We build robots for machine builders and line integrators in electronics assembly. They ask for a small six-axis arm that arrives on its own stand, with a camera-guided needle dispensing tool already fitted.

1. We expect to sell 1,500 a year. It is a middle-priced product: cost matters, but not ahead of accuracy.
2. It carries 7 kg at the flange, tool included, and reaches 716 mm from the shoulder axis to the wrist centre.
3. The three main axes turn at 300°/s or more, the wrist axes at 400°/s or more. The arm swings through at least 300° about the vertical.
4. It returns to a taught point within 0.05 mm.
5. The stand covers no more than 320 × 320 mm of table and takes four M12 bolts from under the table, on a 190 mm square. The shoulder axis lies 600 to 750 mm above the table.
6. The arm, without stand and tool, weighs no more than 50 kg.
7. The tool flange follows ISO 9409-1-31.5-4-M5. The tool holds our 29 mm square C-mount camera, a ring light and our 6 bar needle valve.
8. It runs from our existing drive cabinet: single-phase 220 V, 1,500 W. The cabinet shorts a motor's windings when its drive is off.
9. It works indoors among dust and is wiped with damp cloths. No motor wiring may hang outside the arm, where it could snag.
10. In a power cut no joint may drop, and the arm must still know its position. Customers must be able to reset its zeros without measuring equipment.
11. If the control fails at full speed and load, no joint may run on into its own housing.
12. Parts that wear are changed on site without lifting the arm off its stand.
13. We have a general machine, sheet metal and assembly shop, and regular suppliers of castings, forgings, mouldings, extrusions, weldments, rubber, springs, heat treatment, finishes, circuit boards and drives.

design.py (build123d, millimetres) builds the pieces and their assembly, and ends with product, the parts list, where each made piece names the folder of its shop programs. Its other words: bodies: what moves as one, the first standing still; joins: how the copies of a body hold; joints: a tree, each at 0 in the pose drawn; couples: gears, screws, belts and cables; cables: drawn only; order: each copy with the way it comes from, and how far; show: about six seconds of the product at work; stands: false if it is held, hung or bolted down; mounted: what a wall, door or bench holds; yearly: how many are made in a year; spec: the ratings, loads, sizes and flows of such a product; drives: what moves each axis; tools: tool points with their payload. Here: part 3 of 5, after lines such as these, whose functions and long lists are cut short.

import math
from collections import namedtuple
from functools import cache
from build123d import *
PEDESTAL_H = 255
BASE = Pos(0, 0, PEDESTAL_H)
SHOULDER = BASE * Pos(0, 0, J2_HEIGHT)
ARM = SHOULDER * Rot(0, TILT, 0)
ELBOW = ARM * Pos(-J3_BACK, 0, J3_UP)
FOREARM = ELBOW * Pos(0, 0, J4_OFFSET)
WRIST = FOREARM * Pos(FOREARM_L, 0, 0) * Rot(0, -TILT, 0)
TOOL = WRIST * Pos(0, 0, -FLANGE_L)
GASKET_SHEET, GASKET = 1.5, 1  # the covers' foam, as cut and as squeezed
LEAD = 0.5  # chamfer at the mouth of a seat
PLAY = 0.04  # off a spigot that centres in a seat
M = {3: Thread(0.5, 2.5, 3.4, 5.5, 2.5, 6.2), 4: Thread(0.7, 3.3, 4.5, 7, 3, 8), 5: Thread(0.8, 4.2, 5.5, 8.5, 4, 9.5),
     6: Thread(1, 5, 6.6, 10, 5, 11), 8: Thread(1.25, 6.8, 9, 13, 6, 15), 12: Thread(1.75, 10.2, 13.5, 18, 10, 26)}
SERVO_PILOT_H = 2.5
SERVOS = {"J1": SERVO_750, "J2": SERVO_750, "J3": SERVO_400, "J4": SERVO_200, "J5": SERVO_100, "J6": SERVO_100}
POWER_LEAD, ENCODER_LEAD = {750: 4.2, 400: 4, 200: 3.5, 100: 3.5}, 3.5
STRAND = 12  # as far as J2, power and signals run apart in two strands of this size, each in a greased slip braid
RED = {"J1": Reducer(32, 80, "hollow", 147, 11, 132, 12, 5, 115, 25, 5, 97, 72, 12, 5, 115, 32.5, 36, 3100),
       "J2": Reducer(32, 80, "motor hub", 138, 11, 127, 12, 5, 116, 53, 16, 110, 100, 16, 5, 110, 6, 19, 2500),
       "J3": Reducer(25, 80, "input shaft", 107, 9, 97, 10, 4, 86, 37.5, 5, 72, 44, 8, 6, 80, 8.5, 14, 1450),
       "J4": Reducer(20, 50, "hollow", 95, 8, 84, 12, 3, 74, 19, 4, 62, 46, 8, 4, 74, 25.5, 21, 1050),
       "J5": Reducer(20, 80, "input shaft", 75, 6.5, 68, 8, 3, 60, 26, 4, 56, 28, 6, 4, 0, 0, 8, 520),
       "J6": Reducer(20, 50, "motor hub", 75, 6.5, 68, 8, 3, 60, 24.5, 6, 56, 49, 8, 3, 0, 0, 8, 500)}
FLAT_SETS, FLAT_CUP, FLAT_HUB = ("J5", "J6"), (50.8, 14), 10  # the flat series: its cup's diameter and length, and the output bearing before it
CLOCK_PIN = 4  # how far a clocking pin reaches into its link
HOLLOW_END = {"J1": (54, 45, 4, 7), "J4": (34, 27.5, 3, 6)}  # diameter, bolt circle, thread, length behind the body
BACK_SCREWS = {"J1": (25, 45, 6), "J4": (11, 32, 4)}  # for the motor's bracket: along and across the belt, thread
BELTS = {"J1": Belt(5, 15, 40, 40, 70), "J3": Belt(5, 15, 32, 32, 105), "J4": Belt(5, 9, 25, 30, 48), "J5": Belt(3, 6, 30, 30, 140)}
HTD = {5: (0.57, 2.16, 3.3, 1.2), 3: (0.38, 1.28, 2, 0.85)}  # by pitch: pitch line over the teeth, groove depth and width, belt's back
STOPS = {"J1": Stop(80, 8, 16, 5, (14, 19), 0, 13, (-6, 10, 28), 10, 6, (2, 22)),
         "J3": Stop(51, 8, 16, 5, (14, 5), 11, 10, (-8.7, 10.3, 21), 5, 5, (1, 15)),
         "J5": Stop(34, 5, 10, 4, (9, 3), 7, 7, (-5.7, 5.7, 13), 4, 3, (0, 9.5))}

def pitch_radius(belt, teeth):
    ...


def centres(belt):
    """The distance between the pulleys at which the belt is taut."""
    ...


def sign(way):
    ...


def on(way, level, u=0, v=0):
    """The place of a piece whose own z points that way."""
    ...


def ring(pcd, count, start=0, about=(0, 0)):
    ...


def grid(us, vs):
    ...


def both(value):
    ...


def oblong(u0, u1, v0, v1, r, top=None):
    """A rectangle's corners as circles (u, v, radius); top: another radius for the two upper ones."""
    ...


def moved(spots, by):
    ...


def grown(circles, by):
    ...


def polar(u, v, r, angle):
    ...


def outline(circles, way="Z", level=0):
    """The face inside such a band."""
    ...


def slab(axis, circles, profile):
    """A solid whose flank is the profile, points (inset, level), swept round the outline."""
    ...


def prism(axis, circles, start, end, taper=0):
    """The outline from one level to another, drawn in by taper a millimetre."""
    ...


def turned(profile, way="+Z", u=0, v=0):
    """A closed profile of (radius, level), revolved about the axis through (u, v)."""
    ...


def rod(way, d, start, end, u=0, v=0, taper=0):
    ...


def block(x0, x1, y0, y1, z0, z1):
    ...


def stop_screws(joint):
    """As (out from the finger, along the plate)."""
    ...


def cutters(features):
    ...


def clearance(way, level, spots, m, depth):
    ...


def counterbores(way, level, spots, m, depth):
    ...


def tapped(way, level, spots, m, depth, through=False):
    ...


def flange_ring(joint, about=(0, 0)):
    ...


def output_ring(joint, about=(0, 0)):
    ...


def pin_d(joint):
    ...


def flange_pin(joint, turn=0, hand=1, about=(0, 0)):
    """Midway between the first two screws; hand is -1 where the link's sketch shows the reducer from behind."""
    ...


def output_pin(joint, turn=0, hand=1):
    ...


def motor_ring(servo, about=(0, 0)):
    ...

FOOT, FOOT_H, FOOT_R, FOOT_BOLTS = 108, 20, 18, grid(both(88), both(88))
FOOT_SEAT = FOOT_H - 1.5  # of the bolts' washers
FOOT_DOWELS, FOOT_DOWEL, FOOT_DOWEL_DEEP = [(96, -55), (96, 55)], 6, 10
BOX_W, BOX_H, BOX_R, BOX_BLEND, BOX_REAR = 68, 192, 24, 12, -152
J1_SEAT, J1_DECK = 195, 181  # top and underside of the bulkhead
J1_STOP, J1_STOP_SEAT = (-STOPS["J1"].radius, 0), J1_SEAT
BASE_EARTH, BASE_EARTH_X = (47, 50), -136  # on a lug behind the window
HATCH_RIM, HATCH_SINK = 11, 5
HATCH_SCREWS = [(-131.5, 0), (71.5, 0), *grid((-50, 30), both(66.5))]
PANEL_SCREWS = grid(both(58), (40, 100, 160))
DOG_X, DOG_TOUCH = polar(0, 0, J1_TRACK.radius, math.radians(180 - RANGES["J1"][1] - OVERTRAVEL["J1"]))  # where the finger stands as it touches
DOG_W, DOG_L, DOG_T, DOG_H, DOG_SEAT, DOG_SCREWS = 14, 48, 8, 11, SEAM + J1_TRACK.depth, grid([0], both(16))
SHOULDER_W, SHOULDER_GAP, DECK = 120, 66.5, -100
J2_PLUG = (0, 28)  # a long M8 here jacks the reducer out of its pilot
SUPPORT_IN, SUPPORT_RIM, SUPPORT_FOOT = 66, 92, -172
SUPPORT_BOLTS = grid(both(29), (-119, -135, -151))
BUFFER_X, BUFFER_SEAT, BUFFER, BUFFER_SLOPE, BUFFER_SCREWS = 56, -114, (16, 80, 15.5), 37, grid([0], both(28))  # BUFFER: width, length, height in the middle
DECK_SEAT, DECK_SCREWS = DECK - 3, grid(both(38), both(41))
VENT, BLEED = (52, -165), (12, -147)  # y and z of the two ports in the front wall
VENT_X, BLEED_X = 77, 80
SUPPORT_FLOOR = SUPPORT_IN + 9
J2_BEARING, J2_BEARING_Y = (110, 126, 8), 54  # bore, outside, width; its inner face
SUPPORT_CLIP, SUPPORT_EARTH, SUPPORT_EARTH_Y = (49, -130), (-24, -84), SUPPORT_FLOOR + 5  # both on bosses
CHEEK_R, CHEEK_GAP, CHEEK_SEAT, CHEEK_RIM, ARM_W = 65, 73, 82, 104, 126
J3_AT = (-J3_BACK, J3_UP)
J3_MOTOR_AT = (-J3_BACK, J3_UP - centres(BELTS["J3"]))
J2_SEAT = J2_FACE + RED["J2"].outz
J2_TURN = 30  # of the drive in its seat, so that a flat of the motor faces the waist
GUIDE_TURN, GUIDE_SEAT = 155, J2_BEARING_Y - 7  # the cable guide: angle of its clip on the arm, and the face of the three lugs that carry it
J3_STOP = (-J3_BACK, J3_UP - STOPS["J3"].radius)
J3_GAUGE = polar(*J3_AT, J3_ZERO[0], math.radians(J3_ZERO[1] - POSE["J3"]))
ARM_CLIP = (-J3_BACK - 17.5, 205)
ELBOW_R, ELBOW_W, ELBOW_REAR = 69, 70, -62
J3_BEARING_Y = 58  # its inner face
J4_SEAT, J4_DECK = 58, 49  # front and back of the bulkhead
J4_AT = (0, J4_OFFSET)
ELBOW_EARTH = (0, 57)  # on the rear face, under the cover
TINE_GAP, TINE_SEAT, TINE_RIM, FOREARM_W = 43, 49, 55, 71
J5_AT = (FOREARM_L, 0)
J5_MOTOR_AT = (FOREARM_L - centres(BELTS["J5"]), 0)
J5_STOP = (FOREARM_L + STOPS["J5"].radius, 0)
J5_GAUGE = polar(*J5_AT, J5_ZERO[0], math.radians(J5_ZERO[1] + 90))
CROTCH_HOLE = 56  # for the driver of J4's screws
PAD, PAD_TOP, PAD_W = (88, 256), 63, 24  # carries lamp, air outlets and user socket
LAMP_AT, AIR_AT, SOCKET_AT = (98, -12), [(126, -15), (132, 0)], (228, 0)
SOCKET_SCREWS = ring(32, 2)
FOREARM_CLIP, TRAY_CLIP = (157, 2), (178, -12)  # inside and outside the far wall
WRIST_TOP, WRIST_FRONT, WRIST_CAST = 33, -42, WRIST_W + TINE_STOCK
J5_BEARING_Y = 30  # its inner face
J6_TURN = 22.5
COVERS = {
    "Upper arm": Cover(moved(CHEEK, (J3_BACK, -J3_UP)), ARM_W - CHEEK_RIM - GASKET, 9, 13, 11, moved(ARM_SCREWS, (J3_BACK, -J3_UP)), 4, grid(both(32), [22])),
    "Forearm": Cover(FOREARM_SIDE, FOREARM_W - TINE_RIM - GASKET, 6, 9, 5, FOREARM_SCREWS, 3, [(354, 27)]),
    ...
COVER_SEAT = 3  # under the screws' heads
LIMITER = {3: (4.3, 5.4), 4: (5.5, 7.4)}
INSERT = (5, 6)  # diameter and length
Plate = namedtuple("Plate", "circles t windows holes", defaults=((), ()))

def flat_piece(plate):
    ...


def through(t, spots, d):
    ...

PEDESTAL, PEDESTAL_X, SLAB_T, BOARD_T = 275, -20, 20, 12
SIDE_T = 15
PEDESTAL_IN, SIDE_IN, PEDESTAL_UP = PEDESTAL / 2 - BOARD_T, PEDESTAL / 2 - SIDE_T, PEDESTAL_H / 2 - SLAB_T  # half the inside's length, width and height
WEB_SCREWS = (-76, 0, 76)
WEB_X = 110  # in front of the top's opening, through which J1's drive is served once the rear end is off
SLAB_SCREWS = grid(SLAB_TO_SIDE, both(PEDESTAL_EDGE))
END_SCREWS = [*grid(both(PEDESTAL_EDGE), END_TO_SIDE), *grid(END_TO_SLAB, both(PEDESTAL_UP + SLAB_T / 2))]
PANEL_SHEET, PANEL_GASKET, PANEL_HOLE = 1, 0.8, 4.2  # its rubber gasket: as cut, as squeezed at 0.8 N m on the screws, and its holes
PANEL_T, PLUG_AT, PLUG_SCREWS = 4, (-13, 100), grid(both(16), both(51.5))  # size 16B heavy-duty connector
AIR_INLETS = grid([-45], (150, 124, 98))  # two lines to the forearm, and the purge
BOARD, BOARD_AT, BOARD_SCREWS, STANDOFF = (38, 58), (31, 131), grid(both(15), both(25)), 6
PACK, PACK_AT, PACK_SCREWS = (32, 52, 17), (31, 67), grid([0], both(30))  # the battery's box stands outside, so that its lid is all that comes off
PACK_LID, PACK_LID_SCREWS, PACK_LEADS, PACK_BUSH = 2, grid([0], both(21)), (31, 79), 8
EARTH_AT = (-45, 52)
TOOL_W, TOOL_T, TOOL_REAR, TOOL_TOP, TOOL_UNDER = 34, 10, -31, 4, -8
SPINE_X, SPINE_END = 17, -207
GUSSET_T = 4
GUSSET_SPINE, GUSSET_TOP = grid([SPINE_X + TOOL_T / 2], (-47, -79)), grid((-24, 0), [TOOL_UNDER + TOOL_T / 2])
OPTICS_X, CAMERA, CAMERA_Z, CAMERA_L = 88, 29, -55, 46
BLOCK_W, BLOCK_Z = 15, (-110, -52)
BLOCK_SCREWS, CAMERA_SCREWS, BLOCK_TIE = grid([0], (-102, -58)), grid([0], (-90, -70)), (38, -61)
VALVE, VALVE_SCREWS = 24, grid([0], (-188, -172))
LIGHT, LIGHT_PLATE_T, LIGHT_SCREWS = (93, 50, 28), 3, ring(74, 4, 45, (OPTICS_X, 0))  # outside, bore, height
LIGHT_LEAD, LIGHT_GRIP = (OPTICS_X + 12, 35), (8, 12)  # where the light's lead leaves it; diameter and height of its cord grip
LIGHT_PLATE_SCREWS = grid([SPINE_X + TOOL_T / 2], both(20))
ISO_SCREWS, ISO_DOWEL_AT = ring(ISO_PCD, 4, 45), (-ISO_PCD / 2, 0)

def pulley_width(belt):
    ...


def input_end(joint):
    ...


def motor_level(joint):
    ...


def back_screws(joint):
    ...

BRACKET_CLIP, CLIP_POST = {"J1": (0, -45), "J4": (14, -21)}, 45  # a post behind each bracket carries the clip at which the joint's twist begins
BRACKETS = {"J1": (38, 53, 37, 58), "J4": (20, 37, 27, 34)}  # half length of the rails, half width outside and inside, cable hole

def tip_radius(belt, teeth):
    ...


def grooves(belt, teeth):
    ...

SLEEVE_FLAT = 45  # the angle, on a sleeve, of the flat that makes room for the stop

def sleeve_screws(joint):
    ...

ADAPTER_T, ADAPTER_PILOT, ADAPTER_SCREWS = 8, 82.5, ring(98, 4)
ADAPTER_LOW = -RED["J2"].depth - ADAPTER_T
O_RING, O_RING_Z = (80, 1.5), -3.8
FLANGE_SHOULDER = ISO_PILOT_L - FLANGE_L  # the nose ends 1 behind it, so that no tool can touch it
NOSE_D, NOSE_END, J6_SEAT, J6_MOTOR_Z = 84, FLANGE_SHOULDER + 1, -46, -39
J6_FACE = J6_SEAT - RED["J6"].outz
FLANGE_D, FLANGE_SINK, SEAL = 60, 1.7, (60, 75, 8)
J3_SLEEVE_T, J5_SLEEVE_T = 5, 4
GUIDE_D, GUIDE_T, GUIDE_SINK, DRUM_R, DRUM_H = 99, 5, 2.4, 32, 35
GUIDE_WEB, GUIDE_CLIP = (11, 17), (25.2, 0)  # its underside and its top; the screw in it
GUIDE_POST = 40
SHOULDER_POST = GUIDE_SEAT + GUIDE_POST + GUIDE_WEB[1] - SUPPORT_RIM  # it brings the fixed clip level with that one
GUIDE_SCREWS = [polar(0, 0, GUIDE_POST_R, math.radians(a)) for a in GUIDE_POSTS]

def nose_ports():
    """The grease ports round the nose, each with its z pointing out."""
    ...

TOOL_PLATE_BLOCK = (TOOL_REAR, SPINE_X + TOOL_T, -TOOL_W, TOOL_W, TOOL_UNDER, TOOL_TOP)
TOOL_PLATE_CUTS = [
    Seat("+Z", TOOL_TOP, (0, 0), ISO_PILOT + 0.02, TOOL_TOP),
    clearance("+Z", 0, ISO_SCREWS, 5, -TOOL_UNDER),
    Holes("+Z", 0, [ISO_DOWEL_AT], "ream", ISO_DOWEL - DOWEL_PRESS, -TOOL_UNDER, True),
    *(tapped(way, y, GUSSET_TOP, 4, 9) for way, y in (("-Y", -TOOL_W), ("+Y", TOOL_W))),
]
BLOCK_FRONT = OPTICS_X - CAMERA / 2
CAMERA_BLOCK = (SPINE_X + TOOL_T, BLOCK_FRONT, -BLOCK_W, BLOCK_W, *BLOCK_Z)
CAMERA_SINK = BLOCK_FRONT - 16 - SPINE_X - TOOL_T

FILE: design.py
CAMERA_BLOCK_CUTS = [
    counterbores("-X", SPINE_X + TOOL_T, CAMERA_SCREWS, 3, CAMERA_SINK),
    tapped("-X", SPINE_X + TOOL_T, BLOCK_SCREWS, 5, 12),
    clearance("+X", BLOCK_FRONT, CAMERA_SCREWS, 3, 16),
    tapped("-Y", -BLOCK_W, [BLOCK_TIE], 4, 7),
]


def make_tool_plate():
    with BuildPart() as plate:
        add(block(*TOOL_PLATE_BLOCK))
        add(cutters(TOOL_PLATE_CUTS), mode=Mode.SUBTRACT)
    return plate.part


def make_camera_block():
    with BuildPart() as mount:
        add(block(*CAMERA_BLOCK))
        add(cutters(CAMERA_BLOCK_CUTS), mode=Mode.SUBTRACT)
    return mount.part


BOARD_T_PCB = 1.6


def make_battery_board():
    with BuildPart() as board:
        with BuildSketch():
            Rectangle(*BOARD)
            with Locations(*BOARD_SCREWS):
                Circle(3.2 / 2, mode=Mode.SUBTRACT)
        extrude(amount=BOARD_T_PCB)
    return board.part


# ---------------------------------------------------------------- bought: servos. z = 0 is the flange's face, the shaft points up
GAP = 0.3  # between the parts of a unit that turn on each other
HUB_PROUD = 0.3  # a hub ends so far beyond its shaft, so that the end washer clamps it
END_SCREW = {19: (6, 25, 1.6), 14: (5, 20, 1.2), 8: (3, 12, 0.8)}  # by shaft: thread in its end, washer's diameter and thickness


def keyed_shaft(d, key, start, end):
    """A shaft end with its parallel key and tapped centre."""
    m = END_SCREW[d][0]
    with BuildPart() as shaft:
        add(rod("Z", d, start, end))
        add(block(0, d / 2 + 0.4 * key, -key / 2, key / 2, start, end - 0.5))
        add(rod("Z", m, end - 2 * m, end), mode=Mode.SUBTRACT)
    return shaft.part


def keyed_bore(d, key, start, end):
    return [rod("Z", d, start, end), block(0, d / 2 + 0.4 * key + 0.2, -key / 2, key / 2, start, end)]


def make_servo_stator(s):
    bore, relief = 0.27 * s.frame, M[s.screw].head + 1.5
    with BuildPart() as stator:
        with BuildSketch():
            Rectangle(s.frame, s.frame)
            Circle(s.pcd / 2 + M[s.screw].head / 2 + 0.5, mode=Mode.INTERSECT)
        extrude(amount=-s.stator)
        with BuildSketch(Plane.XY.offset(-s.flange)):  # room for the screws and their driver
            with PolarLocations(s.pcd / 2 + relief / 2, 4, 45):
                SlotOverall(2 * relief, relief)
        extrude(amount=-s.stator, mode=Mode.SUBTRACT)
        add(rod("Z", s.pilot - 0.02, 0, SERVO_PILOT_H))
        add([rod("Z", M[s.screw].clear, -s.flange, 0, *spot) for spot in motor_ring(s)], mode=Mode.SUBTRACT)
        add([rod("Z", s.shaft + 3 + 2 * GAP, -s.stator, 5), rod("Z", 2 * bore, 6 - s.stator, -s.flange - 3)], mode=Mode.SUBTRACT)
    return stator.part


def make_servo_rotor(s):
    r, core, disc, brake = s.shaft / 2 + 1.5, 0.27 * s.frame - 0.5, 0.33 * s.frame, -s.stator - s.brake / 2
    with BuildPart() as rotor:
        add(turned([(0, s.neck), (r, s.neck), (r, -s.flange - 3 - GAP), (core, -s.flange - 3 - GAP), (core, 6 + GAP - s.stator), (r, 6 + GAP - s.stator),
                    (r, brake + 2), (disc, brake + 2), (disc, brake - 2), (r, brake - 2), (r, 8 - s.length), (0.25 * s.frame, 8 - s.length), (0.25 * s.frame, 6 - s.length), (0, 6 - s.length)]))
        add(keyed_shaft(s.shaft, s.key, s.neck, s.out))
    return rotor.part


def make_servo_brake(s):
    r, bore, disc, top, mid = 0.425 * s.frame, s.shaft / 2 + 1.5 + GAP, 0.33 * s.frame + 0.6, -s.stator, -s.stator - s.brake / 2
    with BuildPart() as brake:
        add(turned([(bore, top), (r, top), (r, top - s.brake), (bore, top - s.brake), (bore, mid - 2 - GAP), (disc, mid - 2 - GAP), (disc, mid + 2 + GAP), (bore, mid + 2 + GAP)]))
    return brake.part


SOCKET_DEEP, PLUG_H, PLUG_BOOT = 2.5, 10, 9  # an angled plug's height over its socket, and how far its boot reaches toward the shaft


def socket_at(s, side):
    """The mouth of a servo's power (1) or encoder (-1) socket, which faces +x."""
    return Vector(0.4 * s.frame, side * 0.12 * s.frame, 9 - s.length)


def plug_nose(s, side, play):
    """From the mouth inward: its key lies on the side of its socket, and two barbs latch it."""
    w = 0.1 * s.frame - 1 - play
    with BuildPart() as nose:
        add([block(play - SOCKET_DEEP, 0, -w, w, play - 4, 4 - play), block(play - SOCKET_DEEP, -1 - play, play - 2, 2 - play, play - 4.4, 4.4 - play)])
        add(block(-SOCKET_DEEP, 0, *sorted((side * (w - 1), side * w)), -1 - play, 1 + play), mode=Mode.SUBTRACT)
    return nose.part


def make_servo_encoder(s):
    r, top, w = 0.36 * s.frame, -s.stator - s.brake, 0.1 * s.frame
    with BuildPart() as cap:
        add(turned([(r - 2, top), (r, top), (r, -s.length, 4), (0, -s.length), (0, 2 - s.length), (r - 2, 2 - s.length, 2)]))
        for side in both(1):
            mouth = socket_at(s, side)
            add(block(0.27 * s.frame, mouth.X, mouth.Y - w, mouth.Y + w, mouth.Z - 5, mouth.Z + 5))
            add(plug_nose(s, side, 0).moved(Pos(mouth)), mode=Mode.SUBTRACT)
    return cap.part


def make_servo_plug(s, side):
    """The origin lies in the socket's mouth."""
    w = 0.1 * s.frame
    with BuildPart() as plug:
        add(prism("X", oblong(-w, w, -4.5, 4.5, 1), 0, PLUG_H))
        add([plug_nose(s, side, 0.05), rod("Z", min(9, 2 * w - 1), 0, PLUG_BOOT, PLUG_H / 2, 0)])
    return plug.part


TIED, TIE_UP = ("J2", "J4", "J6"), 8  # the motors that have a tie, and its place on their brakes


def make_lead_tie(joint):
    """A cable tie round the brake and both leads, so that the joint before them doesn't pull at the plugs; J2's takes both strands of the harness."""
    s = SERVOS[joint]
    leads = [(0.4 * s.frame + PLUG_H / 2, side * 0.12 * s.frame, d / 2) for side, d in ((-1, ENCODER_LEAD), (1, POWER_LEAD[s.watts]))]
    if joint == "J2":
        leads = [(x, -STRAND_R, STRAND / 2) for x in both(clip_radius(STRAND))]
    loop, top = [(0, 0, 0.425 * s.frame), *leads], TIE_UP - s.stator - s.brake
    with BuildPart() as tie:
        add(prism("Z", grown(loop, 1.2), top - 3.6, top))
        add(prism("Z", loop, top - 3.6, top), mode=Mode.SUBTRACT)
    return tie.part


# ---------------------------------------------------------------- bought: strain wave units, teeth and rollers undrawn
MOTOR_FACE = {"J2": ADAPTER_LOW, "J6": J6_SEAT - J6_MOTOR_Z}  # of the two motors that carry the cam


def reducer_inside(joint):
    """Radius of the output's journal, underside of its hub, radius and lower end of the flexspline's cup."""
    u = RED[joint]
    journal = u.body / 2 - 8
    if joint in FLAT_SETS:
        return journal, u.outz - FLAT_HUB, FLAT_CUP[0] / 2, u.outz - FLAT_HUB - FLAT_CUP[1]
    return journal, u.outz - max(2 * u.om + 4, u.lip + 6), min(journal - 2, 0.39 * (u.back or u.body) - 1), 7 - u.depth if u.depth > 5 else 3 - u.depth


def reducer_shaft(joint):
    u = RED[joint]
    return u.bore + (8 if u.size > 25 else 5) if u.kind == "hollow" else u.bore + (10 if u.size > 25 else 6)


def clock_pin(joint, start, end, spot):
    r, lead = (pin_d(joint) - PLAY) / 2, math.copysign(LEAD, end - start)
    return turned([(0, start), (r, start), (r, end - lead), (r - LEAD, end), (0, end)], "Z", *spot)

def make_reducer_housing(joint):
    u, (journal, hub, cup, low), shaft = RED[joint], reducer_inside(joint), reducer_shaft(joint) / 2 + GAP
    shaft = cup - 1 if u.kind == "motor hub" else shaft  # open behind, for the cam on the motor's shaft
    top, body, step = u.outz - u.lip, u.body / 2 - 0.01, hub + math.copysign(GAP, cup - journal)
    pin = (u.ft, u.ft + CLOCK_PIN) if u.kind == "input shaft" else (0, -CLOCK_PIN - (WRIST_FRONT - J6_SEAT) * (joint == "J6"))
    back = [(u.back / 2 - 0.01 - LEAD, -u.depth), (u.back / 2 - 0.01, LEAD - u.depth), (u.back / 2 - 0.01, 0)] if u.depth else []
    with BuildPart() as housing:
        add(turned([(shaft, -u.depth), *back, (u.od / 2 - 0.01, 0), (u.od / 2 - 0.01, u.ft), (body, u.ft), (body, top - LEAD), (body - LEAD, top),
                    (journal + GAP, top), (journal + GAP, step), (cup + GAP, step), (cup + GAP, low - GAP), (shaft, low - GAP)]))
        add(cutters([clearance("+Z", u.ft, flange_ring(joint), u.m, u.ft)]), mode=Mode.SUBTRACT)
        add(clock_pin(joint, *pin, flange_pin(joint)))
        if joint == "J2":
            add(rod("Z", ADAPTER_PILOT, -u.depth, -1), mode=Mode.SUBTRACT)
        if holes := [rod("Z", m, -u.depth, 2 * m - u.depth, *spot) for spot, m in housing_taps(joint)]:
            add(holes, mode=Mode.SUBTRACT)
    return housing.part


def housing_taps(joint):
    return [(spot, BACK_SCREWS[joint][2]) for spot in back_screws(joint)] if joint in BACK_SCREWS else [(spot, 5) for spot in ADAPTER_SCREWS if joint == "J2"]


def make_reducer_output(joint):
    u, (journal, hub, cup, low) = RED[joint], reducer_inside(joint)
    r, step, bore = u.outd / 2 - 0.01, u.outz - u.lip + GAP, reducer_shaft(joint) / 2 + GAP if u.kind == "hollow" else 0
    seat = [(bore, u.outz - 2), (u.bore / 2 + 6.6, u.outz - 2), (u.bore / 2 + 6.6, u.outz)] if bore else [(0, u.outz)]
    with BuildPart() as output:
        add(turned([(bore, hub - 0.5), *seat, (r - LEAD, u.outz), (r, u.outz - LEAD), (r, step), (journal, step), (journal, hub), (cup, hub), (cup, low), (cup - 1, low), (cup - 1, hub - 0.5)]))
        add(clock_pin(joint, u.outz, u.outz + min(CLOCK_PIN, u.om), output_pin(joint)))
        add([rod("Z", u.om, u.outz - output_depth(u), u.outz, *spot) for spot in output_ring(joint)], mode=Mode.SUBTRACT)
    return output.part


def output_depth(u):
    return 2 * u.om + (2.5 if u.depth else 0.5) if u.opcd + u.om < u.body - 16 or u.lip > 2 * u.om else u.lip - GAP


def make_reducer_input(joint):
    u, (_, hub, cup, low), r = RED[joint], reducer_inside(joint), reducer_shaft(joint) / 2
    cam, high, s = cup - 1 - GAP, min(low + 0.4 * u.size + 1, hub - 1), SERVOS[joint]
    with BuildPart() as generator:
        if u.kind == "hollow":
            d, pcd, m, _ = HOLLOW_END[joint]
            end, back = input_end(joint), -u.depth - GAP
            add(turned([(u.bore / 2, end), (d / 2 - 0.01, end), (d / 2 - 0.01, back), (r, back), (r, low), (cam, low), (cam, high), (r, high), (r, u.outz - 3), (u.bore / 2, u.outz - 3)]))
            add([rod("Z", m, end, back, *spot) for spot in ring(pcd, 6)], mode=Mode.SUBTRACT)
        else:
            start = -u.depth - 1 if u.kind == "input shaft" else MOTOR_FACE[joint] + s.neck  # a cam lies on its shaft's shoulder
            add([rod("Z", 2 * r, start, high), rod("Z", 2 * cam, low, high)])
            if u.kind == "input shaft":
                add(Rot(180, 0, 0) * keyed_shaft(s.shaft, s.key, -start, -start + s.out - s.neck))
            else:
                add([*keyed_bore(s.shaft, s.key, start, high), rod("Z", END_SCREW[s.shaft][1] + 1, MOTOR_FACE[joint] + s.out + HUB_PROUD, high)], mode=Mode.SUBTRACT)
    return generator.part


# ---------------------------------------------------------------- bought: belts and pulleys
def make_pulley(joint):
    """Flanged, keyed, with a recess for the end washer; z = 0 lies on the shaft's shoulder."""
    belt, s = BELTS[joint], SERVOS[joint]
    tip, w, floor, well = tip_radius(belt, belt.motor), pulley_width(belt), s.out - s.neck + HUB_PROUD, END_SCREW[s.shaft][1] / 2 + 0.5
    with BuildPart() as pulley:
        add(turned([(0, 0), (tip + 2.5, 0), (tip + 2.5, 1), (tip, 1), (tip, w - 1), (tip + 2.5, w - 1), (tip + 2.5, w), (well, w), (well, floor), (0, floor)]))
        extrude(Pos(0, 0, 1) * grooves(belt, belt.motor), w - 2, dir=(0, 0, 1), mode=Mode.SUBTRACT)
        add(keyed_bore(s.shaft, s.key, 0, floor), mode=Mode.SUBTRACT)
    return pulley.part


def belt_point(belt, s, out):
    """The point s along the pitch line, clockwise from the top of the reducer's pulley at the origin; the motor's lies toward +x."""
    r1, r2, apart = pitch_radius(belt, belt.reducer), pitch_radius(belt, belt.motor), centres(belt)
    a = math.asin((r1 - r2) / apart)
    run, bow, top = apart * math.cos(a), r2 * (math.pi - 2 * a), math.pi / 2 - a
    if s < run:
        return polar(*polar(0, 0, r1 + out, top), s, -a)
    if s < run + bow:
        return polar(apart, 0, r2 + out, top - (s - run) / r2)
    if s < 2 * run + bow:
        return polar(*polar(apart, 0, r2 + out, -top), s - run - bow, math.pi + a)
    return polar(0, 0, r1 + out, -top - (s - 2 * run - bow) / r1)


def mesh_angles(belt):
    """How far the reducer's and the motor's pulley are turned, so that a groove meets a tooth."""
    apart, teeth = centres(belt), [belt_point(belt, k * belt.pitch, 0) for k in range(belt.teeth)]
    (x1, y1), (x2, y2) = min(teeth), max(teeth)
    return math.degrees(math.atan2(y1, x1)), math.degrees(math.atan2(y2, x2 - apart))


def make_belt(joint):
    belt = BELTS[joint]
    land, depth, width, back = HTD[belt.pitch]
    flank = [(0.47, 0), (0.43, 0.45), (0.2, 0.88)]  # of the round tooth, as parts of the groove's width and depth
    tooth = [(-a * width, -land - b * depth) for a, b in flank] + [(a * width, -land - b * depth) for a, b in flank[::-1]]
    inside = [belt_point(belt, (k * belt.pitch + s) % (belt.teeth * belt.pitch), out + 0.02) for k in range(belt.teeth) for s, out in tooth]
    with BuildPart() as band:
        with BuildSketch():
            add(outline([(0, 0, pitch_radius(belt, belt.reducer) + back), (centres(belt), 0, pitch_radius(belt, belt.motor) + back)]))
            Polygon(*inside[::-1], align=None, mode=Mode.SUBTRACT)
        extrude(amount=belt.width / 2, both=True)
    return band.part


# ---------------------------------------------------------------- bought: standard parts
def revolved(profile):
    with BuildPart() as piece:
        add(turned(profile))
    return piece.part


def make_bearing_ring(sizes, outer):
    bore, outside, width = sizes
    third = (outside - bore) * 0.16
    r0, r1 = (bore / 2 + third + 0.2, outside / 2) if outer else (bore / 2, bore / 2 + third)
    middle, race = width / 2, bore / 2 + third / 2
    if outer:  # with seals and balls, which reach into the inner ring's race
        lip, balls = outside / 2 - third, [(r0, middle + 1.2), (race + 0.1, middle + 1.2), (race + 0.1, middle - 1.2), (r0, middle - 1.2)]
        return revolved([(r0, 0.6), (lip, 0.6), (lip, 0), (r1 - 0.3, 0), (r1, 0.3), (r1, width - 0.3), (r1 - 0.3, width), (lip, width), (lip, width - 0.6), (r0, width - 0.6), *balls])
    return revolved([(r0 + 0.3, 0), (r1, 0), (r1, middle - 1.3), (race, middle - 1.3), (race, middle + 1.3), (r1, middle + 1.3), (r1, width), (r0 + 0.3, width), (r0, width - 0.3), (r0, 0.3)])


def make_shaft_seal():
    """As sold: the lip is smaller than its shaft, the rubber jacket larger than its bore."""
    r0, r1, w = SEAL[0] / 2 - 0.4, SEAL[1] / 2 + 0.12, SEAL[2]
    return revolved([(r0 + 1, 0.3), (r1, 0.3), (r1, w), (r1 - 1.5, w), (r1 - 1.5, 1.8), (r0 + 2.5, 1.8), (r0 + 2.5, w - 1), (r0 + 1, w - 1), (r0, w - 2.5), (r0 + 1, 2)])


def make_o_ring():
    with BuildPart() as seal:
        Torus((O_RING[0] + O_RING[1]) / 2, O_RING[1] / 2)
    return seal.part


BUTTON = {3: (5.7, 1.65, 2), 4: (7.6, 2.2, 2.5), 5: (9.5, 2.75, 3), 6: (10.5, 3.3, 4)}
LOCK_WASHER, TERMINAL = (4.3, 8, 0.9), (4.3, 8, 0.8, 14)  # bore, width and thickness; from a terminal's eye to the end of its barrel
WASHER = {4: (4.3, 9, 0.8), 5: (5.3, 10, 1), 6: (6.4, 12, 1.6), 12: (13, 24, 2.5)}


@cache
def make_fastener(name):
    """ISO 4762, 7380, 10642 and 4026 screws, washers, ISO 2338 dowels, inserts, limiters and ring terminals, by their names."""
    norm, size = name.split()
    m, length = (*map(int, size.lstrip("M").split("x")), 0)[:2]
    r, tip = m / 2, 0.1 * m
    if norm == "ISO7089":
        return make_washer(*WASHER[m])
    if norm == "DIN6798":  # its teeth are left out
        return make_washer(*LOCK_WASHER)
    if norm == "TERMINAL":
        return make_ring_terminal()
    if norm == "INSERT":
        return revolved([(r, 0), (INSERT[0] / 2, 0), (INSERT[0] / 2, -length), (r, -length)])
    if norm == "LIMITER":
        tube, flange = (d / 2 for d in LIMITER[m])
        return revolved([(r + 0.1, GASKET), (flange, GASKET), (flange, 0), (tube, 0), (tube, -COVER_SEAT), (r + 0.1, -COVER_SEAT)])
    if norm == "ISO2338":
        return revolved([(0, 0), (r - tip, 0), (r, tip), (r, length - tip), (r - tip, length), (0, length)])
    shank = [(0, -length), (r - tip, -length), (r, tip - length)]
    if norm == "ISO4762":
        head, top, key = [(r, 0), (M[m].head / 2, 0), (M[m].head / 2, m - tip), (M[m].head / 2 - tip, m)], m, M[m].key
    elif norm == "ISO7380":
        d, top, key = BUTTON[m]
        head = [(r, 0), (d / 2, 0), (d / 2, 0.2 * top), (0.42 * d, 0.6 * top), (0.27 * d, top)]
    elif norm == "ISO10642":
        head, top, key = [(r, r - 1.12 * m), (1.12 * m, 0)], 0, 4
    else:
        head, top, key = [(r, 0)], 0, m / 2
    with BuildPart() as screw:
        add(turned([*shank, *head, (0, top)]))
        with BuildSketch(Plane.XY.offset(top)):
            RegularPolygon(key / 2, 6, major_radius=False)
        extrude(amount=-0.55 * (top or 0.7 * m), mode=Mode.SUBTRACT)
    return screw.part


def make_ring_terminal():
    bore, width, t, end = TERMINAL
    with BuildPart() as terminal:
        extrude(outline([(0, 0, width / 2), (7, 0, 1.5)]), t, dir=(0, 0, 1))
        add(rod("X", 3.6, 7, end, 0, 1.7))
        add(rod("Z", bore, 0, t), mode=Mode.SUBTRACT)
    return terminal.part


def make_stop_sleeve(joint):
    """As sold: 3% tight on its finger."""
    stop = STOPS[joint]
    return make_washer(0.97 * stop.finger, stop.sleeve, stop.length - LEAD)


def make_washer(bore, d, t):
    return revolved([(bore / 2, 0), (d / 2, 0), (d / 2, t), (bore / 2, t)])


def make_end_washer(joint):
    m, d, t = END_SCREW[SERVOS[joint].shaft]
    return make_washer(m + 0.3, d, t)


def hexagon(across, start, end):
    with BuildSketch(Plane.XY.offset(start)) as flats:
        RegularPolygon(across / 2, 6, major_radius=False)
    return Solid.extrude(flats.face(), (0, 0, end - start))


# thread, length, and the lengths of the male and the female thread
POSTS = {"Standoff": (3, STANDOFF, 4, 5), "Clip post": (4, CLIP_POST, 6, 8), "Guide post": (4, GUIDE_POST, 6, 8), "Shoulder post": (4, SHOULDER_POST, 6, 8)}


def make_standoff(name):
    m, length, male, female = POSTS[name]
    with BuildPart() as post:
        add([hexagon(M[m].head, 0, length), rod("Z", m, -male, 0)])
        add(rod("Z", m, length - female, length), mode=Mode.SUBTRACT)
    return post.part


FITTING_H, FITTING_TAIL = 19, 24


def make_air_fitting():
    """For 6 mm tube outside, with a tail for 4 mm tube behind the wall."""
    with BuildPart() as fitting:
        add(turned([(1, -FITTING_TAIL), (1.6, -FITTING_TAIL), (1.6, -4), (2.5, -4), (2.5, 0), (5.4, 0), (5.4, 15), (4, 15), (4, 17), (5.5, 17), (5.5, FITTING_H), (3.05, FITTING_H), (3.05, 3), (1, 3)]))
        add(hexagon(11, 0, 4).cut(rod("Z", 8, 0, 4)))
    return fitting.part


ELBOW_FITTING_H, ELBOW_FITTING_L = 12, 20


def make_air_elbow():
    with BuildPart() as fitting:
        add([rod("Z", 5, -4, 0), hexagon(8, 0, 4), rod("Z", 9, 4, ELBOW_FITTING_H + 4), rod("X", 11, -5, ELBOW_FITTING_L, 0, ELBOW_FITTING_H)])
        add([rod("Z", 2.5, -4, ELBOW_FITTING_H), rod("X", 6.1, -2, ELBOW_FITTING_L, 0, ELBOW_FITTING_H)], mode=Mode.SUBTRACT)
    return fitting.part


def make_breather():
    with BuildPart() as vent:
        add(turned([(1, -6), (2.5, -6), (2.5, 0), (6, 0), (6, 12), (3.5, 14), (3.5, 30), (7, 34), (7, 44, 2), (0, 44), (0, 40), (1, 40)]))
    return vent.part


def make_lamp():
    return revolved([(0, -20), (3, -20), (3, -12), (4, -12), (4, 0), (7, 0), (7, 8), (5.5, 8), (4.5, 22, 3.5), (0, 22)])


def make_user_socket():
    with BuildPart() as socket:
        extrude(outline(oblong(-20, 20, -12, 12, 8)), 3, dir=(0, 0, 1))
        add(turned([(0, -14), (8.8, -14), (8.8, 1), (10, 1), (10, 8), (12, 8), (12, 19, 2), (0, 19)]))
        add(cutters([through(3, SOCKET_SCREWS, M[3].clear)]), mode=Mode.SUBTRACT)
    return socket.part


def make_blanking_plug():
    """Tight in its hole, with a barb behind the wall."""
    r = CROTCH_HOLE / 2
    return revolved([(0, 1), (r - 2.5, 1), (r - 2.5, -12), (r - 0.8, -12), (r + 1.2, -9.2), (r + 1.2, -8.5), (r + 0.4, -8.5), (r + 0.4, 1), (r + 3, 1), (r + 3, 2.5), (0, 3.5)])


def make_gauge_plug(d):
    """As sold: 4% tight in its hole. The purge presses its collar home, and it is pulled by its stem."""
    r = 0.52 * d
    return revolved([(0, -5), (r - 0.4, -5), (r, -4), (r, 0), (d / 2 + 0.8, 0), (d / 2 + 0.8, 1.5), (1.2, 1.5), (1.2, 9), (0, 9)])


CLIP_TAB = 1.6


def clip_reach(d):
    return d / 2 + 8.5


def clip_radius(d):
    return d / 2 + 1.5


STRAND_R = GUIDE_CLIP[0] + clip_reach(STRAND)  # at which the strands lie on J2's drum and pass its brake


def make_clip(d):
    """A P-clip; the bundle runs along y, the screw stands at the origin."""
    r = clip_radius(d)
    with BuildPart() as clip:
        add([rod("Y", 2 * r, -6, 6, clip_reach(d), r), block(-6, clip_reach(d), -6, 6, 0, CLIP_TAB)])
        add([rod("Y", d, -6, 6, clip_reach(d), r), rod("Z", M[4].clear, 0, 2)], mode=Mode.SUBTRACT)
    return clip.part


HOOD = (43, 93, 28, 100)  # width, length, height of the bulkhead housing and of the hood on it
HOOD_GLAND = 78


def make_bulkhead_housing():
    w, length, h, _ = HOOD
    with BuildPart() as housing:
        extrude(outline(oblong(-w / 2, w / 2, -57, 57, 4)), 4, dir=(0, 0, 1))
        extrude(outline(oblong(-w / 2, w / 2, -length / 2, length / 2, 6)), h, dir=(0, 0, 1))
        add(block(-16.5, 16.5, -42, 42, -12, 0))  # contact insert
        add([block(x, x + 2, y - 9, y + 9, 12, h) for x in (-w / 2 - 2, w / 2) for y in both(28)])  # locking levers
        add(cutters([through(4, PLUG_SCREWS, M[4].clear)]), mode=Mode.SUBTRACT)
    return housing.part


def make_hood():
    w, length, low, top = HOOD
    with BuildPart() as hood:
        add(slab("Z", oblong(-w / 2, w / 2, -length / 2, length / 2, 9), [(0, low), (1, top, 5), (7, top)]))
        add(rod("Y", 30, length / 2 - 6, length / 2 + 14, 0, HOOD_GLAND))
    return hood.part


def make_battery_pack():
    """Its leads leave by a bush that lines the hole in the connector plate."""
    (w, length, h), bush = PACK, (0, PACK_AT[1] - PACK_LEADS[1])
    with BuildPart() as pack:
        extrude(outline(oblong(-w / 2, w / 2, -length / 2, length / 2, 5)), h, dir=(0, 0, 1))
        extrude(outline(oblong(-5, 5, -34, 34, 4)), 2, dir=(0, 0, 1))
        add(rod("Z", PACK_BUSH - 0.2, -PANEL_T - 1, 0, *bush))
        add([*cutters([through(2, PACK_SCREWS, M[3].clear)]), rod("Z", 5, -PANEL_T - 1, 0, *bush), *(rod("Z", 3, h - 8, h, *spot) for spot in PACK_LID_SCREWS)], mode=Mode.SUBTRACT)
    return pack.part


def make_battery_lid():
    w, length, _ = PACK
    return flat_piece(Plate(oblong(-w / 2, w / 2, -length / 2, length / 2, 5), PACK_LID, (), [through(PACK_LID, PACK_LID_SCREWS, M[3].clear)]))


# ---------------------------------------------------------------- bought: on the tool, in its frame
CAMERA_END = CAMERA_Z - CAMERA_L
C_MOUNT, LENS_Z = 25.4, CAMERA_END - 12
VALVE_X, VALVE_Z = SPINE_X - VALVE / 2, (-108, -156, -205, -250, -279)  # top of the head, of the body, of the nozzle, of the needle; the tip
VALVE_NECK, NOZZLE_NECK = (14, 8), (8, 6)  # M14 x 1 and M8 x 1, by which head and nozzle screw into the body, and their lengths
VALVE_PORTS = [(-21, -116, 0), (-21, -146, 35), (SPINE_X - VALVE, -197, 22)]  # x, z, swivel of the elbow


def make_camera():
    with BuildPart() as camera:
        add(prism("Z", moved(oblong(-CAMERA / 2, CAMERA / 2, -CAMERA / 2, CAMERA / 2, 2), (OPTICS_X, 0)), CAMERA_END, CAMERA_Z))
        add([rod("X", 3, BLOCK_FRONT, BLOCK_FRONT + 5, *spot) for spot in CAMERA_SCREWS], mode=Mode.SUBTRACT)
    return camera.part


def make_camera_fittings():
    """The C-mount below the camera."""
    with BuildPart() as mount:
        add(rod("Z", CAMERA - 0.4, LENS_Z, CAMERA_END, OPTICS_X, 0))
        add(rod("Z", C_MOUNT, LENS_Z, LENS_Z + 5, OPTICS_X, 0), mode=Mode.SUBTRACT)
    return mount.part


def make_camera_plug():
    with BuildPart() as plug:
        add(slab("Z", moved(oblong(-8, 8, -7, 7, 4), (OPTICS_X + 2, 0)), [(0, CAMERA_Z), (0, CAMERA_Z + 22), (3, CAMERA_Z + 32)]))
    return plug.part


def make_lens():
    z = LENS_Z
    return revolved([(0, z + 4), (C_MOUNT / 2, z + 4), (C_MOUNT / 2, z), (16, z), (16, z - 7), (19.5, z - 7), (19.5, z - 11), (18.5, z - 11), (18.5, z - 14), (19.5, z - 14), (19.5, z - 24), (18.5, z - 24),
                     (18.5, z - 27), (19.5, z - 27), (19.5, z - 39), (17.5, z - 39), (17.5, z - 47), (15, z - 47), (14, z - 43), (0, z - 44)])


def make_ring_light():
    top, (d, bore, h) = SPINE_END - LIGHT_PLATE_T, LIGHT
    with BuildPart() as light:
        add(turned([(bore / 2, top), (d / 2, top), (d / 2, top - h), (d / 2 - 3, top - h), (bore / 2, top - 12)], "Z", OPTICS_X, 0))
        add(rod("Z", LIGHT_GRIP[0], top, top + LIGHT_GRIP[1], *LIGHT_LEAD))
        add([rod("Z", 3, top - 6, top, *spot) for spot in LIGHT_SCREWS], mode=Mode.SUBTRACT)
    return light.part


def valve_ports(ports):
    return [rod("X", 5, x, x + 6, 0, z) for x, z, _ in ports]


def valve_necks():
    return rod("Z", VALVE_NECK[0], VALVE_Z[1] - VALVE_NECK[1], VALVE_Z[1], VALVE_X, 0), rod("Z", NOZZLE_NECK[0], VALVE_Z[2], VALVE_Z[2] + NOZZLE_NECK[1], VALVE_X, 0)


def make_valve_head():
    with BuildPart() as head:
        add(prism("Z", oblong(VALVE_PORTS[0][0], SPINE_X, -VALVE / 2, VALVE / 2, 4), VALVE_Z[1], VALVE_Z[0]))
        add(valve_necks()[0])
        add(valve_ports(VALVE_PORTS[:2]), mode=Mode.SUBTRACT)
    return head.part


def make_valve_body():
    with BuildPart() as body:
        add(prism("Z", oblong(SPINE_X - VALVE, SPINE_X, -VALVE / 2, VALVE / 2, 3), VALVE_Z[2], VALVE_Z[1]))
        add([*valve_necks(), *valve_ports(VALVE_PORTS[2:]), *(rod("X", 4, SPINE_X - 8, SPINE_X, *spot) for spot in VALVE_SCREWS)], mode=Mode.SUBTRACT)
    return body.part


def make_valve_nozzle():
    (*_, top, low, _), (d, neck) = VALVE_Z, NOZZLE_NECK
    return revolved([(0, top + neck), (d / 2, top + neck), (d / 2, top), (6, top), (6, top - 12), (4.5, top - 14), (4.5, low + 14), (1.8, low), (1.18, low), (1.18, low + 8), (0, low + 8)])


def make_valve_needle():
    *_, top, tip = VALVE_Z
    return revolved([(0.6, top + 8), (1.2, top + 8), (1.2, tip), (0.6, tip)])


# ---------------------------------------------------------------- where the pieces stand
STAND = Pos(PEDESTAL_X, 0, PEDESTAL_H / 2)
STAND_FACES = {way: STAND * on(way, sign(way) * {"X": PEDESTAL_IN, "Y": SIDE_IN, "Z": PEDESTAL_UP}[way[1]]) for way in ("+Z", "-Z", "-Y", "+Y", "-X", "+X")}
REAR = BASE * on("+X", BOX_REAR - PANEL_GASKET - PANEL_T)  # the connector plate's outer face
HALF_TURN, OVER = Rot(0, 0, 180), Rot(180, 0, 0)
RIMS = {"Upper arm": [ARM * on("-Y", -CHEEK_RIM, *J3_AT), ARM * on("+Y", CHEEK_RIM, *J3_AT) * HALF_TURN],
        "Forearm": [FOREARM * on("-Y", -TINE_RIM), FOREARM * on("+Y", TINE_RIM)],
        "Shoulder": [SHOULDER * on("+Y", SUPPORT_RIM) * HALF_TURN],
        "Elbow": [ELBOW * on("-X", ELBOW_REAR) * HALF_TURN],
        "Wrist": [WRIST * on("+Z", WRIST_TOP)]}
LIDS = {name: [rim * Pos(0, 0, GASKET) for rim in rims] for name, rims in RIMS.items()}

REDUCER = {"J1": BASE * Pos(0, 0, J1_SEAT),
           "J2": ARM * on("-Y", J2_SEAT) * Rot(0, 0, J2_TURN),
           "J3": ARM * on("+Y", -CHEEK_SEAT - RED["J3"].ft, *J3_AT),
           "J4": ELBOW * on("+X", J4_SEAT, *J4_AT) * Rot(0, 0, 90),
           "J5": FOREARM * on("+Y", -TINE_SEAT - RED["J5"].ft, *J5_AT),
           "J6": WRIST * on("-Z", J6_SEAT)}
HOUSING = {**REDUCER, "J6": REDUCER["J6"] * Rot(0, 0, J6_TURN)}
OUTPUT = {**REDUCER, "J2": SHOULDER * on("-Y", J2_SEAT), "J5": WRIST * on("+Y", -TINE_SEAT - RED["J5"].ft)}
MOTOR_PLATE = {"J3": ARM * on("-Y", -CHEEK_SEAT, *J3_MOTOR_AT), "J5": FOREARM * on("-Y", -TINE_SEAT, *J5_MOTOR_AT)}
MOTOR = {**{j: REDUCER[j] * Pos(-centres(BELTS[j]), 0, motor_level(j)) for j in BRACKETS},
         "J2": REDUCER["J2"] * Pos(0, 0, ADAPTER_LOW),
         "J3": MOTOR_PLATE["J3"] * Rot(0, 0, -90),
         "J5": MOTOR_PLATE["J5"] * HALF_TURN,
         "J6": WRIST * on("-Z", J6_MOTOR_Z) * Rot(0, 0, -90)}
BELT, ROTOR, INPUT, PULLEYS = {}, dict(MOTOR), {"J2": REDUCER["J2"], "J6": REDUCER["J6"] * Rot(0, 0, -90)}, {}
for j, belt in BELTS.items():
    middle, (driven, driving) = pulley_width(belt) / 2, mesh_angles(belt)
    BELT[j] = MOTOR[j] * Rot(0, 0, 180 * (j in BRACKETS)) * Pos(-centres(belt), 0, SERVOS[j].neck + middle)
    PULLEYS[j] = [BELT[j] * Pos(centres(belt), 0, -middle) * Rot(0, 0, driving)]
    ROTOR[j] = PULLEYS[j][0] * Pos(0, 0, -SERVOS[j].neck)
    if j in BRACKETS:
        INPUT[j] = REDUCER[j] * Rot(0, 0, 180 + driven)
    else:
        PULLEYS[j].append(BELT[j] * Pos(0, 0, -middle) * Rot(0, 0, driven))
        INPUT[j] = PULLEYS[j][1] * Pos(0, 0, -RED[j].depth - 1) * OVER
SHAFT_ENDS = {j: [place * Pos(0, 0, s.out - s.neck + HUB_PROUD) for place in PULLEYS[j]] if j in BELTS else [MOTOR[j] * Pos(0, 0, s.out + HUB_PROUD)] for j, s in SERVOS.items()}
BEARING = {"J2": ARM * on("+Y", J2_BEARING_Y), "J3": ELBOW * on("+Y", J3_BEARING_Y), "J5": WRIST * on("+Y", J5_BEARING_Y)}
SLEEVE = {"J3": ARM * on("+Y", CHEEK_SEAT, *J3_AT) * Rot(0, 0, 90 - SLEEVE_FLAT), "J5": FOREARM * on("+Y", TINE_SEAT, *J5_AT) * Rot(0, 0, -SLEEVE_FLAT)}
ENCODER = {j: MOTOR[j] * Rot(0, 0, {"J1": 90, "J2": -90, "J4": -90}.get(j, 0)) for j in SERVOS}  # each is ordered with its sockets toward the free side
SIDES = {"power": 1, "encoder": -1}
PLUGS = {f"{j} {kind}": ENCODER[j] * Pos(socket_at(s, side)) for j, s in SERVOS.items() for kind, side in SIDES.items()}
STOP = {"J1": BASE * Pos(*J1_STOP, J1_STOP_SEAT + STOPS["J1"].t) * HALF_TURN, "J3": ARM * on("-Y", CHEEK_SEAT, *J3_STOP) * Rot(0, 0, -90), "J5": FOREARM * on("-Y", TINE_SEAT, *J5_STOP)}
DOG = SHOULDER * on("-Z", DOG_SEAT, DOG_X, 0)
GAUGE_PLUG = {"J3": ARM * on("+Y", CHEEK_SEAT + 1.5, *J3_GAUGE), "J5": FOREARM * on("+Y", TINE_SEAT, *J5_GAUGE)}
BUFFERS = [SHOULDER * turn * Pos(BUFFER_X, 0, BUFFER_SEAT) for turn in (Pos(), HALF_TURN)]
GUIDE = ARM * on("+Y", GUIDE_SEAT + GUIDE_POST) * Rot(0, 0, -GUIDE_TURN)
SUPPORT_POST = SHOULDER * on("+Y", SUPPORT_RIM, *SUPPORT_CLIP)
POST = {j: REDUCER[j] * on("-Z", motor_level(j), *spot) for j, spot in BRACKET_CLIP.items()}
# The leads fill each clip, so that its cushion grips them; only the upper arm's is a guide, in which they turn and slide.
# The two strands have a clip each, back to back on one screw.
CLIP_SIZES = {"Harness clip": STRAND, "Arm clip": 18, "Elbow clip": 12, "Wrist cable clip": 7}
Clip = namedtuple("Clip", "piece copies body place")
CLIPS = {"Shoulder": Clip("Harness clip", (1, 2), "shoulder", SUPPORT_POST * Pos(0, 0, SHOULDER_POST + CLIP_TAB) * Rot(0, 0, -144)),
         "Guide": Clip("Harness clip", (3, 4), "upper arm", GUIDE * Pos(*GUIDE_CLIP, GUIDE_WEB[1] + CLIP_TAB)),
         "Base": Clip("Harness clip", (5, 6), "base", POST["J1"] * Pos(0, 0, CLIP_POST + CLIP_TAB) * Rot(0, 0, 90)),
         "Upper arm": Clip("Arm clip", (1,), "upper arm", ARM * on("+Y", CHEEK_SEAT + 1.5, *ARM_CLIP)),
         "Outer": Clip("Arm clip", (2,), "upper arm", LIDS["Upper arm"][1] * Pos(*COVERS["Upper arm"].inserts[1], COVERS["Upper arm"].height) * HALF_TURN),
         "Elbow": Clip("Elbow clip", (1,), "elbow", POST["J4"] * Pos(0, 0, CLIP_POST) * HALF_TURN),
         "Forearm": Clip("Elbow clip", (2,), "forearm", FOREARM * on("-Y", TINE_GAP + 2.5, *FOREARM_CLIP) * HALF_TURN),
         "Tray": Clip("Wrist cable clip", (1,), "forearm", FOREARM * on("+Y", TINE_SEAT + 1.5, *TRAY_CLIP) * Rot(0, 0, -90))}
# Earth studs, on bare machined faces: body, place with x along the terminal's barrel, and the screw's length
EARTHS = {"Earth": ("base", REAR * Pos(*EARTH_AT, PANEL_T) * Rot(0, 0, 90), 6),
          "Base earth": ("base", BASE * on("-X", BASE_EARTH_X, *BASE_EARTH) * HALF_TURN, 8),
          "Shoulder earth": ("shoulder", SHOULDER * on("+Y", SUPPORT_EARTH_Y, *SUPPORT_EARTH) * Rot(0, 0, 90), 8),
          "Elbow earth": ("elbow", ELBOW * on("-X", ELBOW_REAR, *ELBOW_EARTH) * Rot(0, 0, 90), 8)}
BULKHEAD, BATTERY, BOARD_FOOT = REAR * on("-Z", 0, *PLUG_AT), REAR * on("-Z", 0, *PACK_AT), REAR * Pos(*BOARD_AT, PANEL_T)
USER_SOCKET = FOREARM * Pos(*SOCKET_AT, PAD_TOP)
INLETS = [REAR * on("-Z", 0, *spot) for spot in AIR_INLETS]
OUTLETS = [FOREARM * Pos(*spot, PAD_TOP) for spot in AIR_AT]
ELBOW_FITTINGS = [TOOL * on("-X", x, 0, z) * Rot(0, 0, -90 - swivel) for x, z, swivel in VALVE_PORTS]
GUSSETS = [TOOL * on("-Y", -TOOL_W), TOOL * on("-Y", TOOL_W + GUSSET_T)]


def seats(frames, way, level, spots):
    return [frame * on(way, level, *spot) for frame in (frames if isinstance(frames, list) else [frames]) for spot in spots]


def clips(piece):
    return [clip.place * turn for clip in CLIPS.values() if clip.piece == piece for turn in (OVER, Pos())[-len(clip.copies):]]


# The two links of each joint: the one that carries motor and reducer, and the one on the reducer's output.
LINKS = {"J1": ("base", "shoulder"), "J2": ("upper arm", "shoulder"), "J3": ("upper arm", "elbow"), "J4": ("elbow", "forearm"), "J5": ("forearm", "wrist"), "J6": ("wrist", "flange")}
# Cap screws are class 12.9. Threads in the arm are set with a medium locker, which also seals those that go through a wall; the covers' screws carry
# a nylon patch instead, and the earth screws go in dry. On the castings they are tightened only to 210 MPa under the head (M4 3.5, M5 6.5, M6 10 N m),
# at which the drives' outputs hold 1.4 times their peak torque by friction. Bottom cover, deck cover and the flanges of drives, sleeves and stops lie on face sealant
Fasteners = namedtuple("Fasteners", "standard body places")
FASTENERS = {
    "Slab screw": Fasteners("ISO10642 M6x30", "base", seats([STAND_FACES["+Z"], STAND_FACES["-Z"]], "+Z", SLAB_T, SLAB_SCREWS)),
    "Web screw": Fasteners("ISO10642 M6x25", "base", seats([STAND_FACES["-Y"], STAND_FACES["+Y"]], "+Z", SIDE_T, grid([WEB_X], WEB_SCREWS))),
    "End screw": Fasteners("ISO10642 M6x25", "base", seats([STAND_FACES["-X"], STAND_FACES["+X"]], "+Z", BOARD_T, END_SCREWS)),
    "Foot dowel": Fasteners("ISO2338 6x16", "base", seats(BASE, "+Z", -8, FOOT_DOWELS)),
    "Foot washer": Fasteners("ISO7089 M12", "base", seats(BASE, "+Z", FOOT_SEAT, FOOT_BOLTS)),
    "Foot bolt": Fasteners("ISO4762 M12x40", "base", seats(BASE, "+Z", FOOT_SEAT + WASHER[12][2], FOOT_BOLTS)),
    "Bottom screw": Fasteners("ISO7380 M4x8", "base", seats(BASE, "-Z", HATCH_SINK - 1.5, HATCH_SCREWS)),

    "Panel screw": Fasteners("ISO4762 M4x12", "base", seats(REAR, "-Z", 0, PANEL_SCREWS)),
    "Connector screw": Fasteners("ISO4762 M4x8", "base", seats(BULKHEAD, "+Z", 4, PLUG_SCREWS)),
    "Board screw": Fasteners("ISO4762 M3x5", "base", seats(BOARD_FOOT, "+Z", STANDOFF + BOARD_T_PCB, BOARD_SCREWS)),
    "Battery screw": Fasteners("ISO4762 M3x5", "base", seats(BATTERY, "+Z", 2, PACK_SCREWS)),
    "Battery lid screw": Fasteners("ISO4762 M3x8", "base", seats(BATTERY, "+Z", PACK[2] + PACK_LID, PACK_LID_SCREWS)),
    "J1 stop screw": Fasteners("ISO4762 M6x25", "base", seats(STOP["J1"], "+Z", 0, stop_screws("J1"))),
    "Dog screw": Fasteners("ISO4762 M5x12", "shoulder", seats(DOG, "+Z", -5, DOG_SCREWS)),
    "Buffer limiter": Fasteners("LIMITER M4", "shoulder", seats(BUFFERS, "+Z", COVER_SEAT, BUFFER_SCREWS)),
    "Buffer screw": Fasteners("ISO4762 M4x10", "shoulder", seats(BUFFERS, "+Z", COVER_SEAT + GASKET, BUFFER_SCREWS)),
    "Deck screw": Fasteners("ISO7380 M4x8", "shoulder", seats(SHOULDER, "+Z", DECK_SEAT + 1.5, DECK_SCREWS)),
    "Support screw": Fasteners("ISO4762 M6x20", "shoulder", seats(SHOULDER, "+Y", SUPPORT_FLOOR, SUPPORT_BOLTS)),
    "Jacking plug": Fasteners("ISO4026 M8x8", "shoulder", seats(SHOULDER, "-Y", -SHOULDER_W, [J2_PLUG])),
    "Bleed plug": Fasteners("ISO4026 M5x6", "shoulder", seats(SHOULDER, "+X", BLEED_X + 1, [BLEED])),
    "J2 adapter screw": Fasteners("ISO4762 M5x16", "upper arm", seats(REDUCER["J2"], "-Z", ADAPTER_LOW, ADAPTER_SCREWS)),
    "Guide screw": Fasteners("ISO7380 M4x8", "upper arm", seats(GUIDE, "+Z", GUIDE_T - GUIDE_SINK, GUIDE_SCREWS)),
    "J3 stop screw": Fasteners("ISO4762 M5x12", "upper arm", seats(STOP["J3"], "-Z", -STOPS["J3"].t, stop_screws("J3"))),
    "J3 sleeve screw": Fasteners("ISO4762 M4x12", "upper arm", seats(SLEEVE["J3"], "+Z", J3_SLEEVE_T, sleeve_screws("J3"))),
    "J5 sleeve screw": Fasteners("ISO4762 M3x10", "forearm", seats(SLEEVE["J5"], "+Z", J5_SLEEVE_T, sleeve_screws("J5"))),
    "J5 stop screw": Fasteners("ISO4762 M3x10", "forearm", seats(STOP["J5"], "-Z", -STOPS["J5"].t, stop_screws("J5"))),
    "Socket screw": Fasteners("ISO4762 M3x8", "forearm", seats(USER_SOCKET, "+Z", 3, SOCKET_SCREWS)),
    "Nose plug": Fasteners("ISO4026 M4x4", "wrist", [WRIST * port * Pos(0, 0, -0.1) for port in nose_ports()]),
    "Tool dowel": Fasteners("ISO2338 5x12", "flange", seats(TOOL, "+Z", -7, [ISO_DOWEL_AT])),
    "Tool screw": Fasteners("ISO4762 M5x16", "flange", seats(TOOL, "-Z", TOOL_UNDER, ISO_SCREWS)),
    **{name: Fasteners("ISO7380 M4x10", "flange", seats(GUSSETS[0], "+Z", GUSSET_T, spots) + seats(GUSSETS[1], "-Z", 0, spots))
       for name, spots in (("Spine screw", GUSSET_SPINE), ("Gusset screw", GUSSET_TOP))},
    "Camera screw": Fasteners("ISO4762 M3x20", "flange", seats(TOOL, "-X", SPINE_X + TOOL_T + CAMERA_SINK, CAMERA_SCREWS)),
    "Block screw": Fasteners("ISO4762 M5x20", "flange", seats(TOOL, "-X", SPINE_X, BLOCK_SCREWS)),
    "Tie screw": Fasteners("ISO7380 M4x5", "flange", seats(TOOL, "-Y", -BLOCK_W, [BLOCK_TIE])),
    "Valve screw": Fasteners("ISO4762 M4x16", "flange", seats(TOOL, "+X", SPINE_X + TOOL_T, VALVE_SCREWS)),
    "Light screw": Fasteners("ISO4762 M3x8", "flange", seats(TOOL, "+Z", SPINE_END, LIGHT_SCREWS)),
    "Light plate screw": Fasteners("ISO7380 M4x8", "flange", seats(TOOL, "-Z", SPINE_END - LIGHT_PLATE_T, LIGHT_PLATE_SCREWS)),
}
# by joint: lengths of the screws of the reducer's flange, of its output and of the motor, and the wall under the output's
LENGTHS = {"J1": (20, 20, 16, 9), "J2": (20, 20, 14, 10), "J3": (16, 20, 12, 8), "J4": (16, 20, 14, 11), "J5": (12, 12, 10, 5), "J6": (16, 6, 10, J6_FACE - FLANGE_SHOULDER - FLANGE_SINK)}
for j, (flange, output, motor, wall) in LENGTHS.items():
    unit, servo, (carrier, moved_link) = RED[j], SERVOS[j], LINKS[j]
    side = ("-Z", 0) if j in MOTOR_PLATE else ("+Z", unit.ft)
    FASTENERS[j + " flange screw"] = Fasteners(f"ISO4762 M{unit.m}x{flange}", carrier, seats(HOUSING[j], *side, flange_ring(j)))
    FASTENERS[j + " output screw"] = Fasteners(f"{'ISO7380' if j == 'J6' else 'ISO4762'} M{unit.om}x{output}", moved_link, seats(OUTPUT[j], "+Z", unit.outz + wall, output_ring(j)))
    FASTENERS[j + " motor screw"] = Fasteners(f"ISO4762 M{servo.screw}x{motor}", carrier, seats(MOTOR[j], "-Z", -servo.flange, motor_ring(servo)))
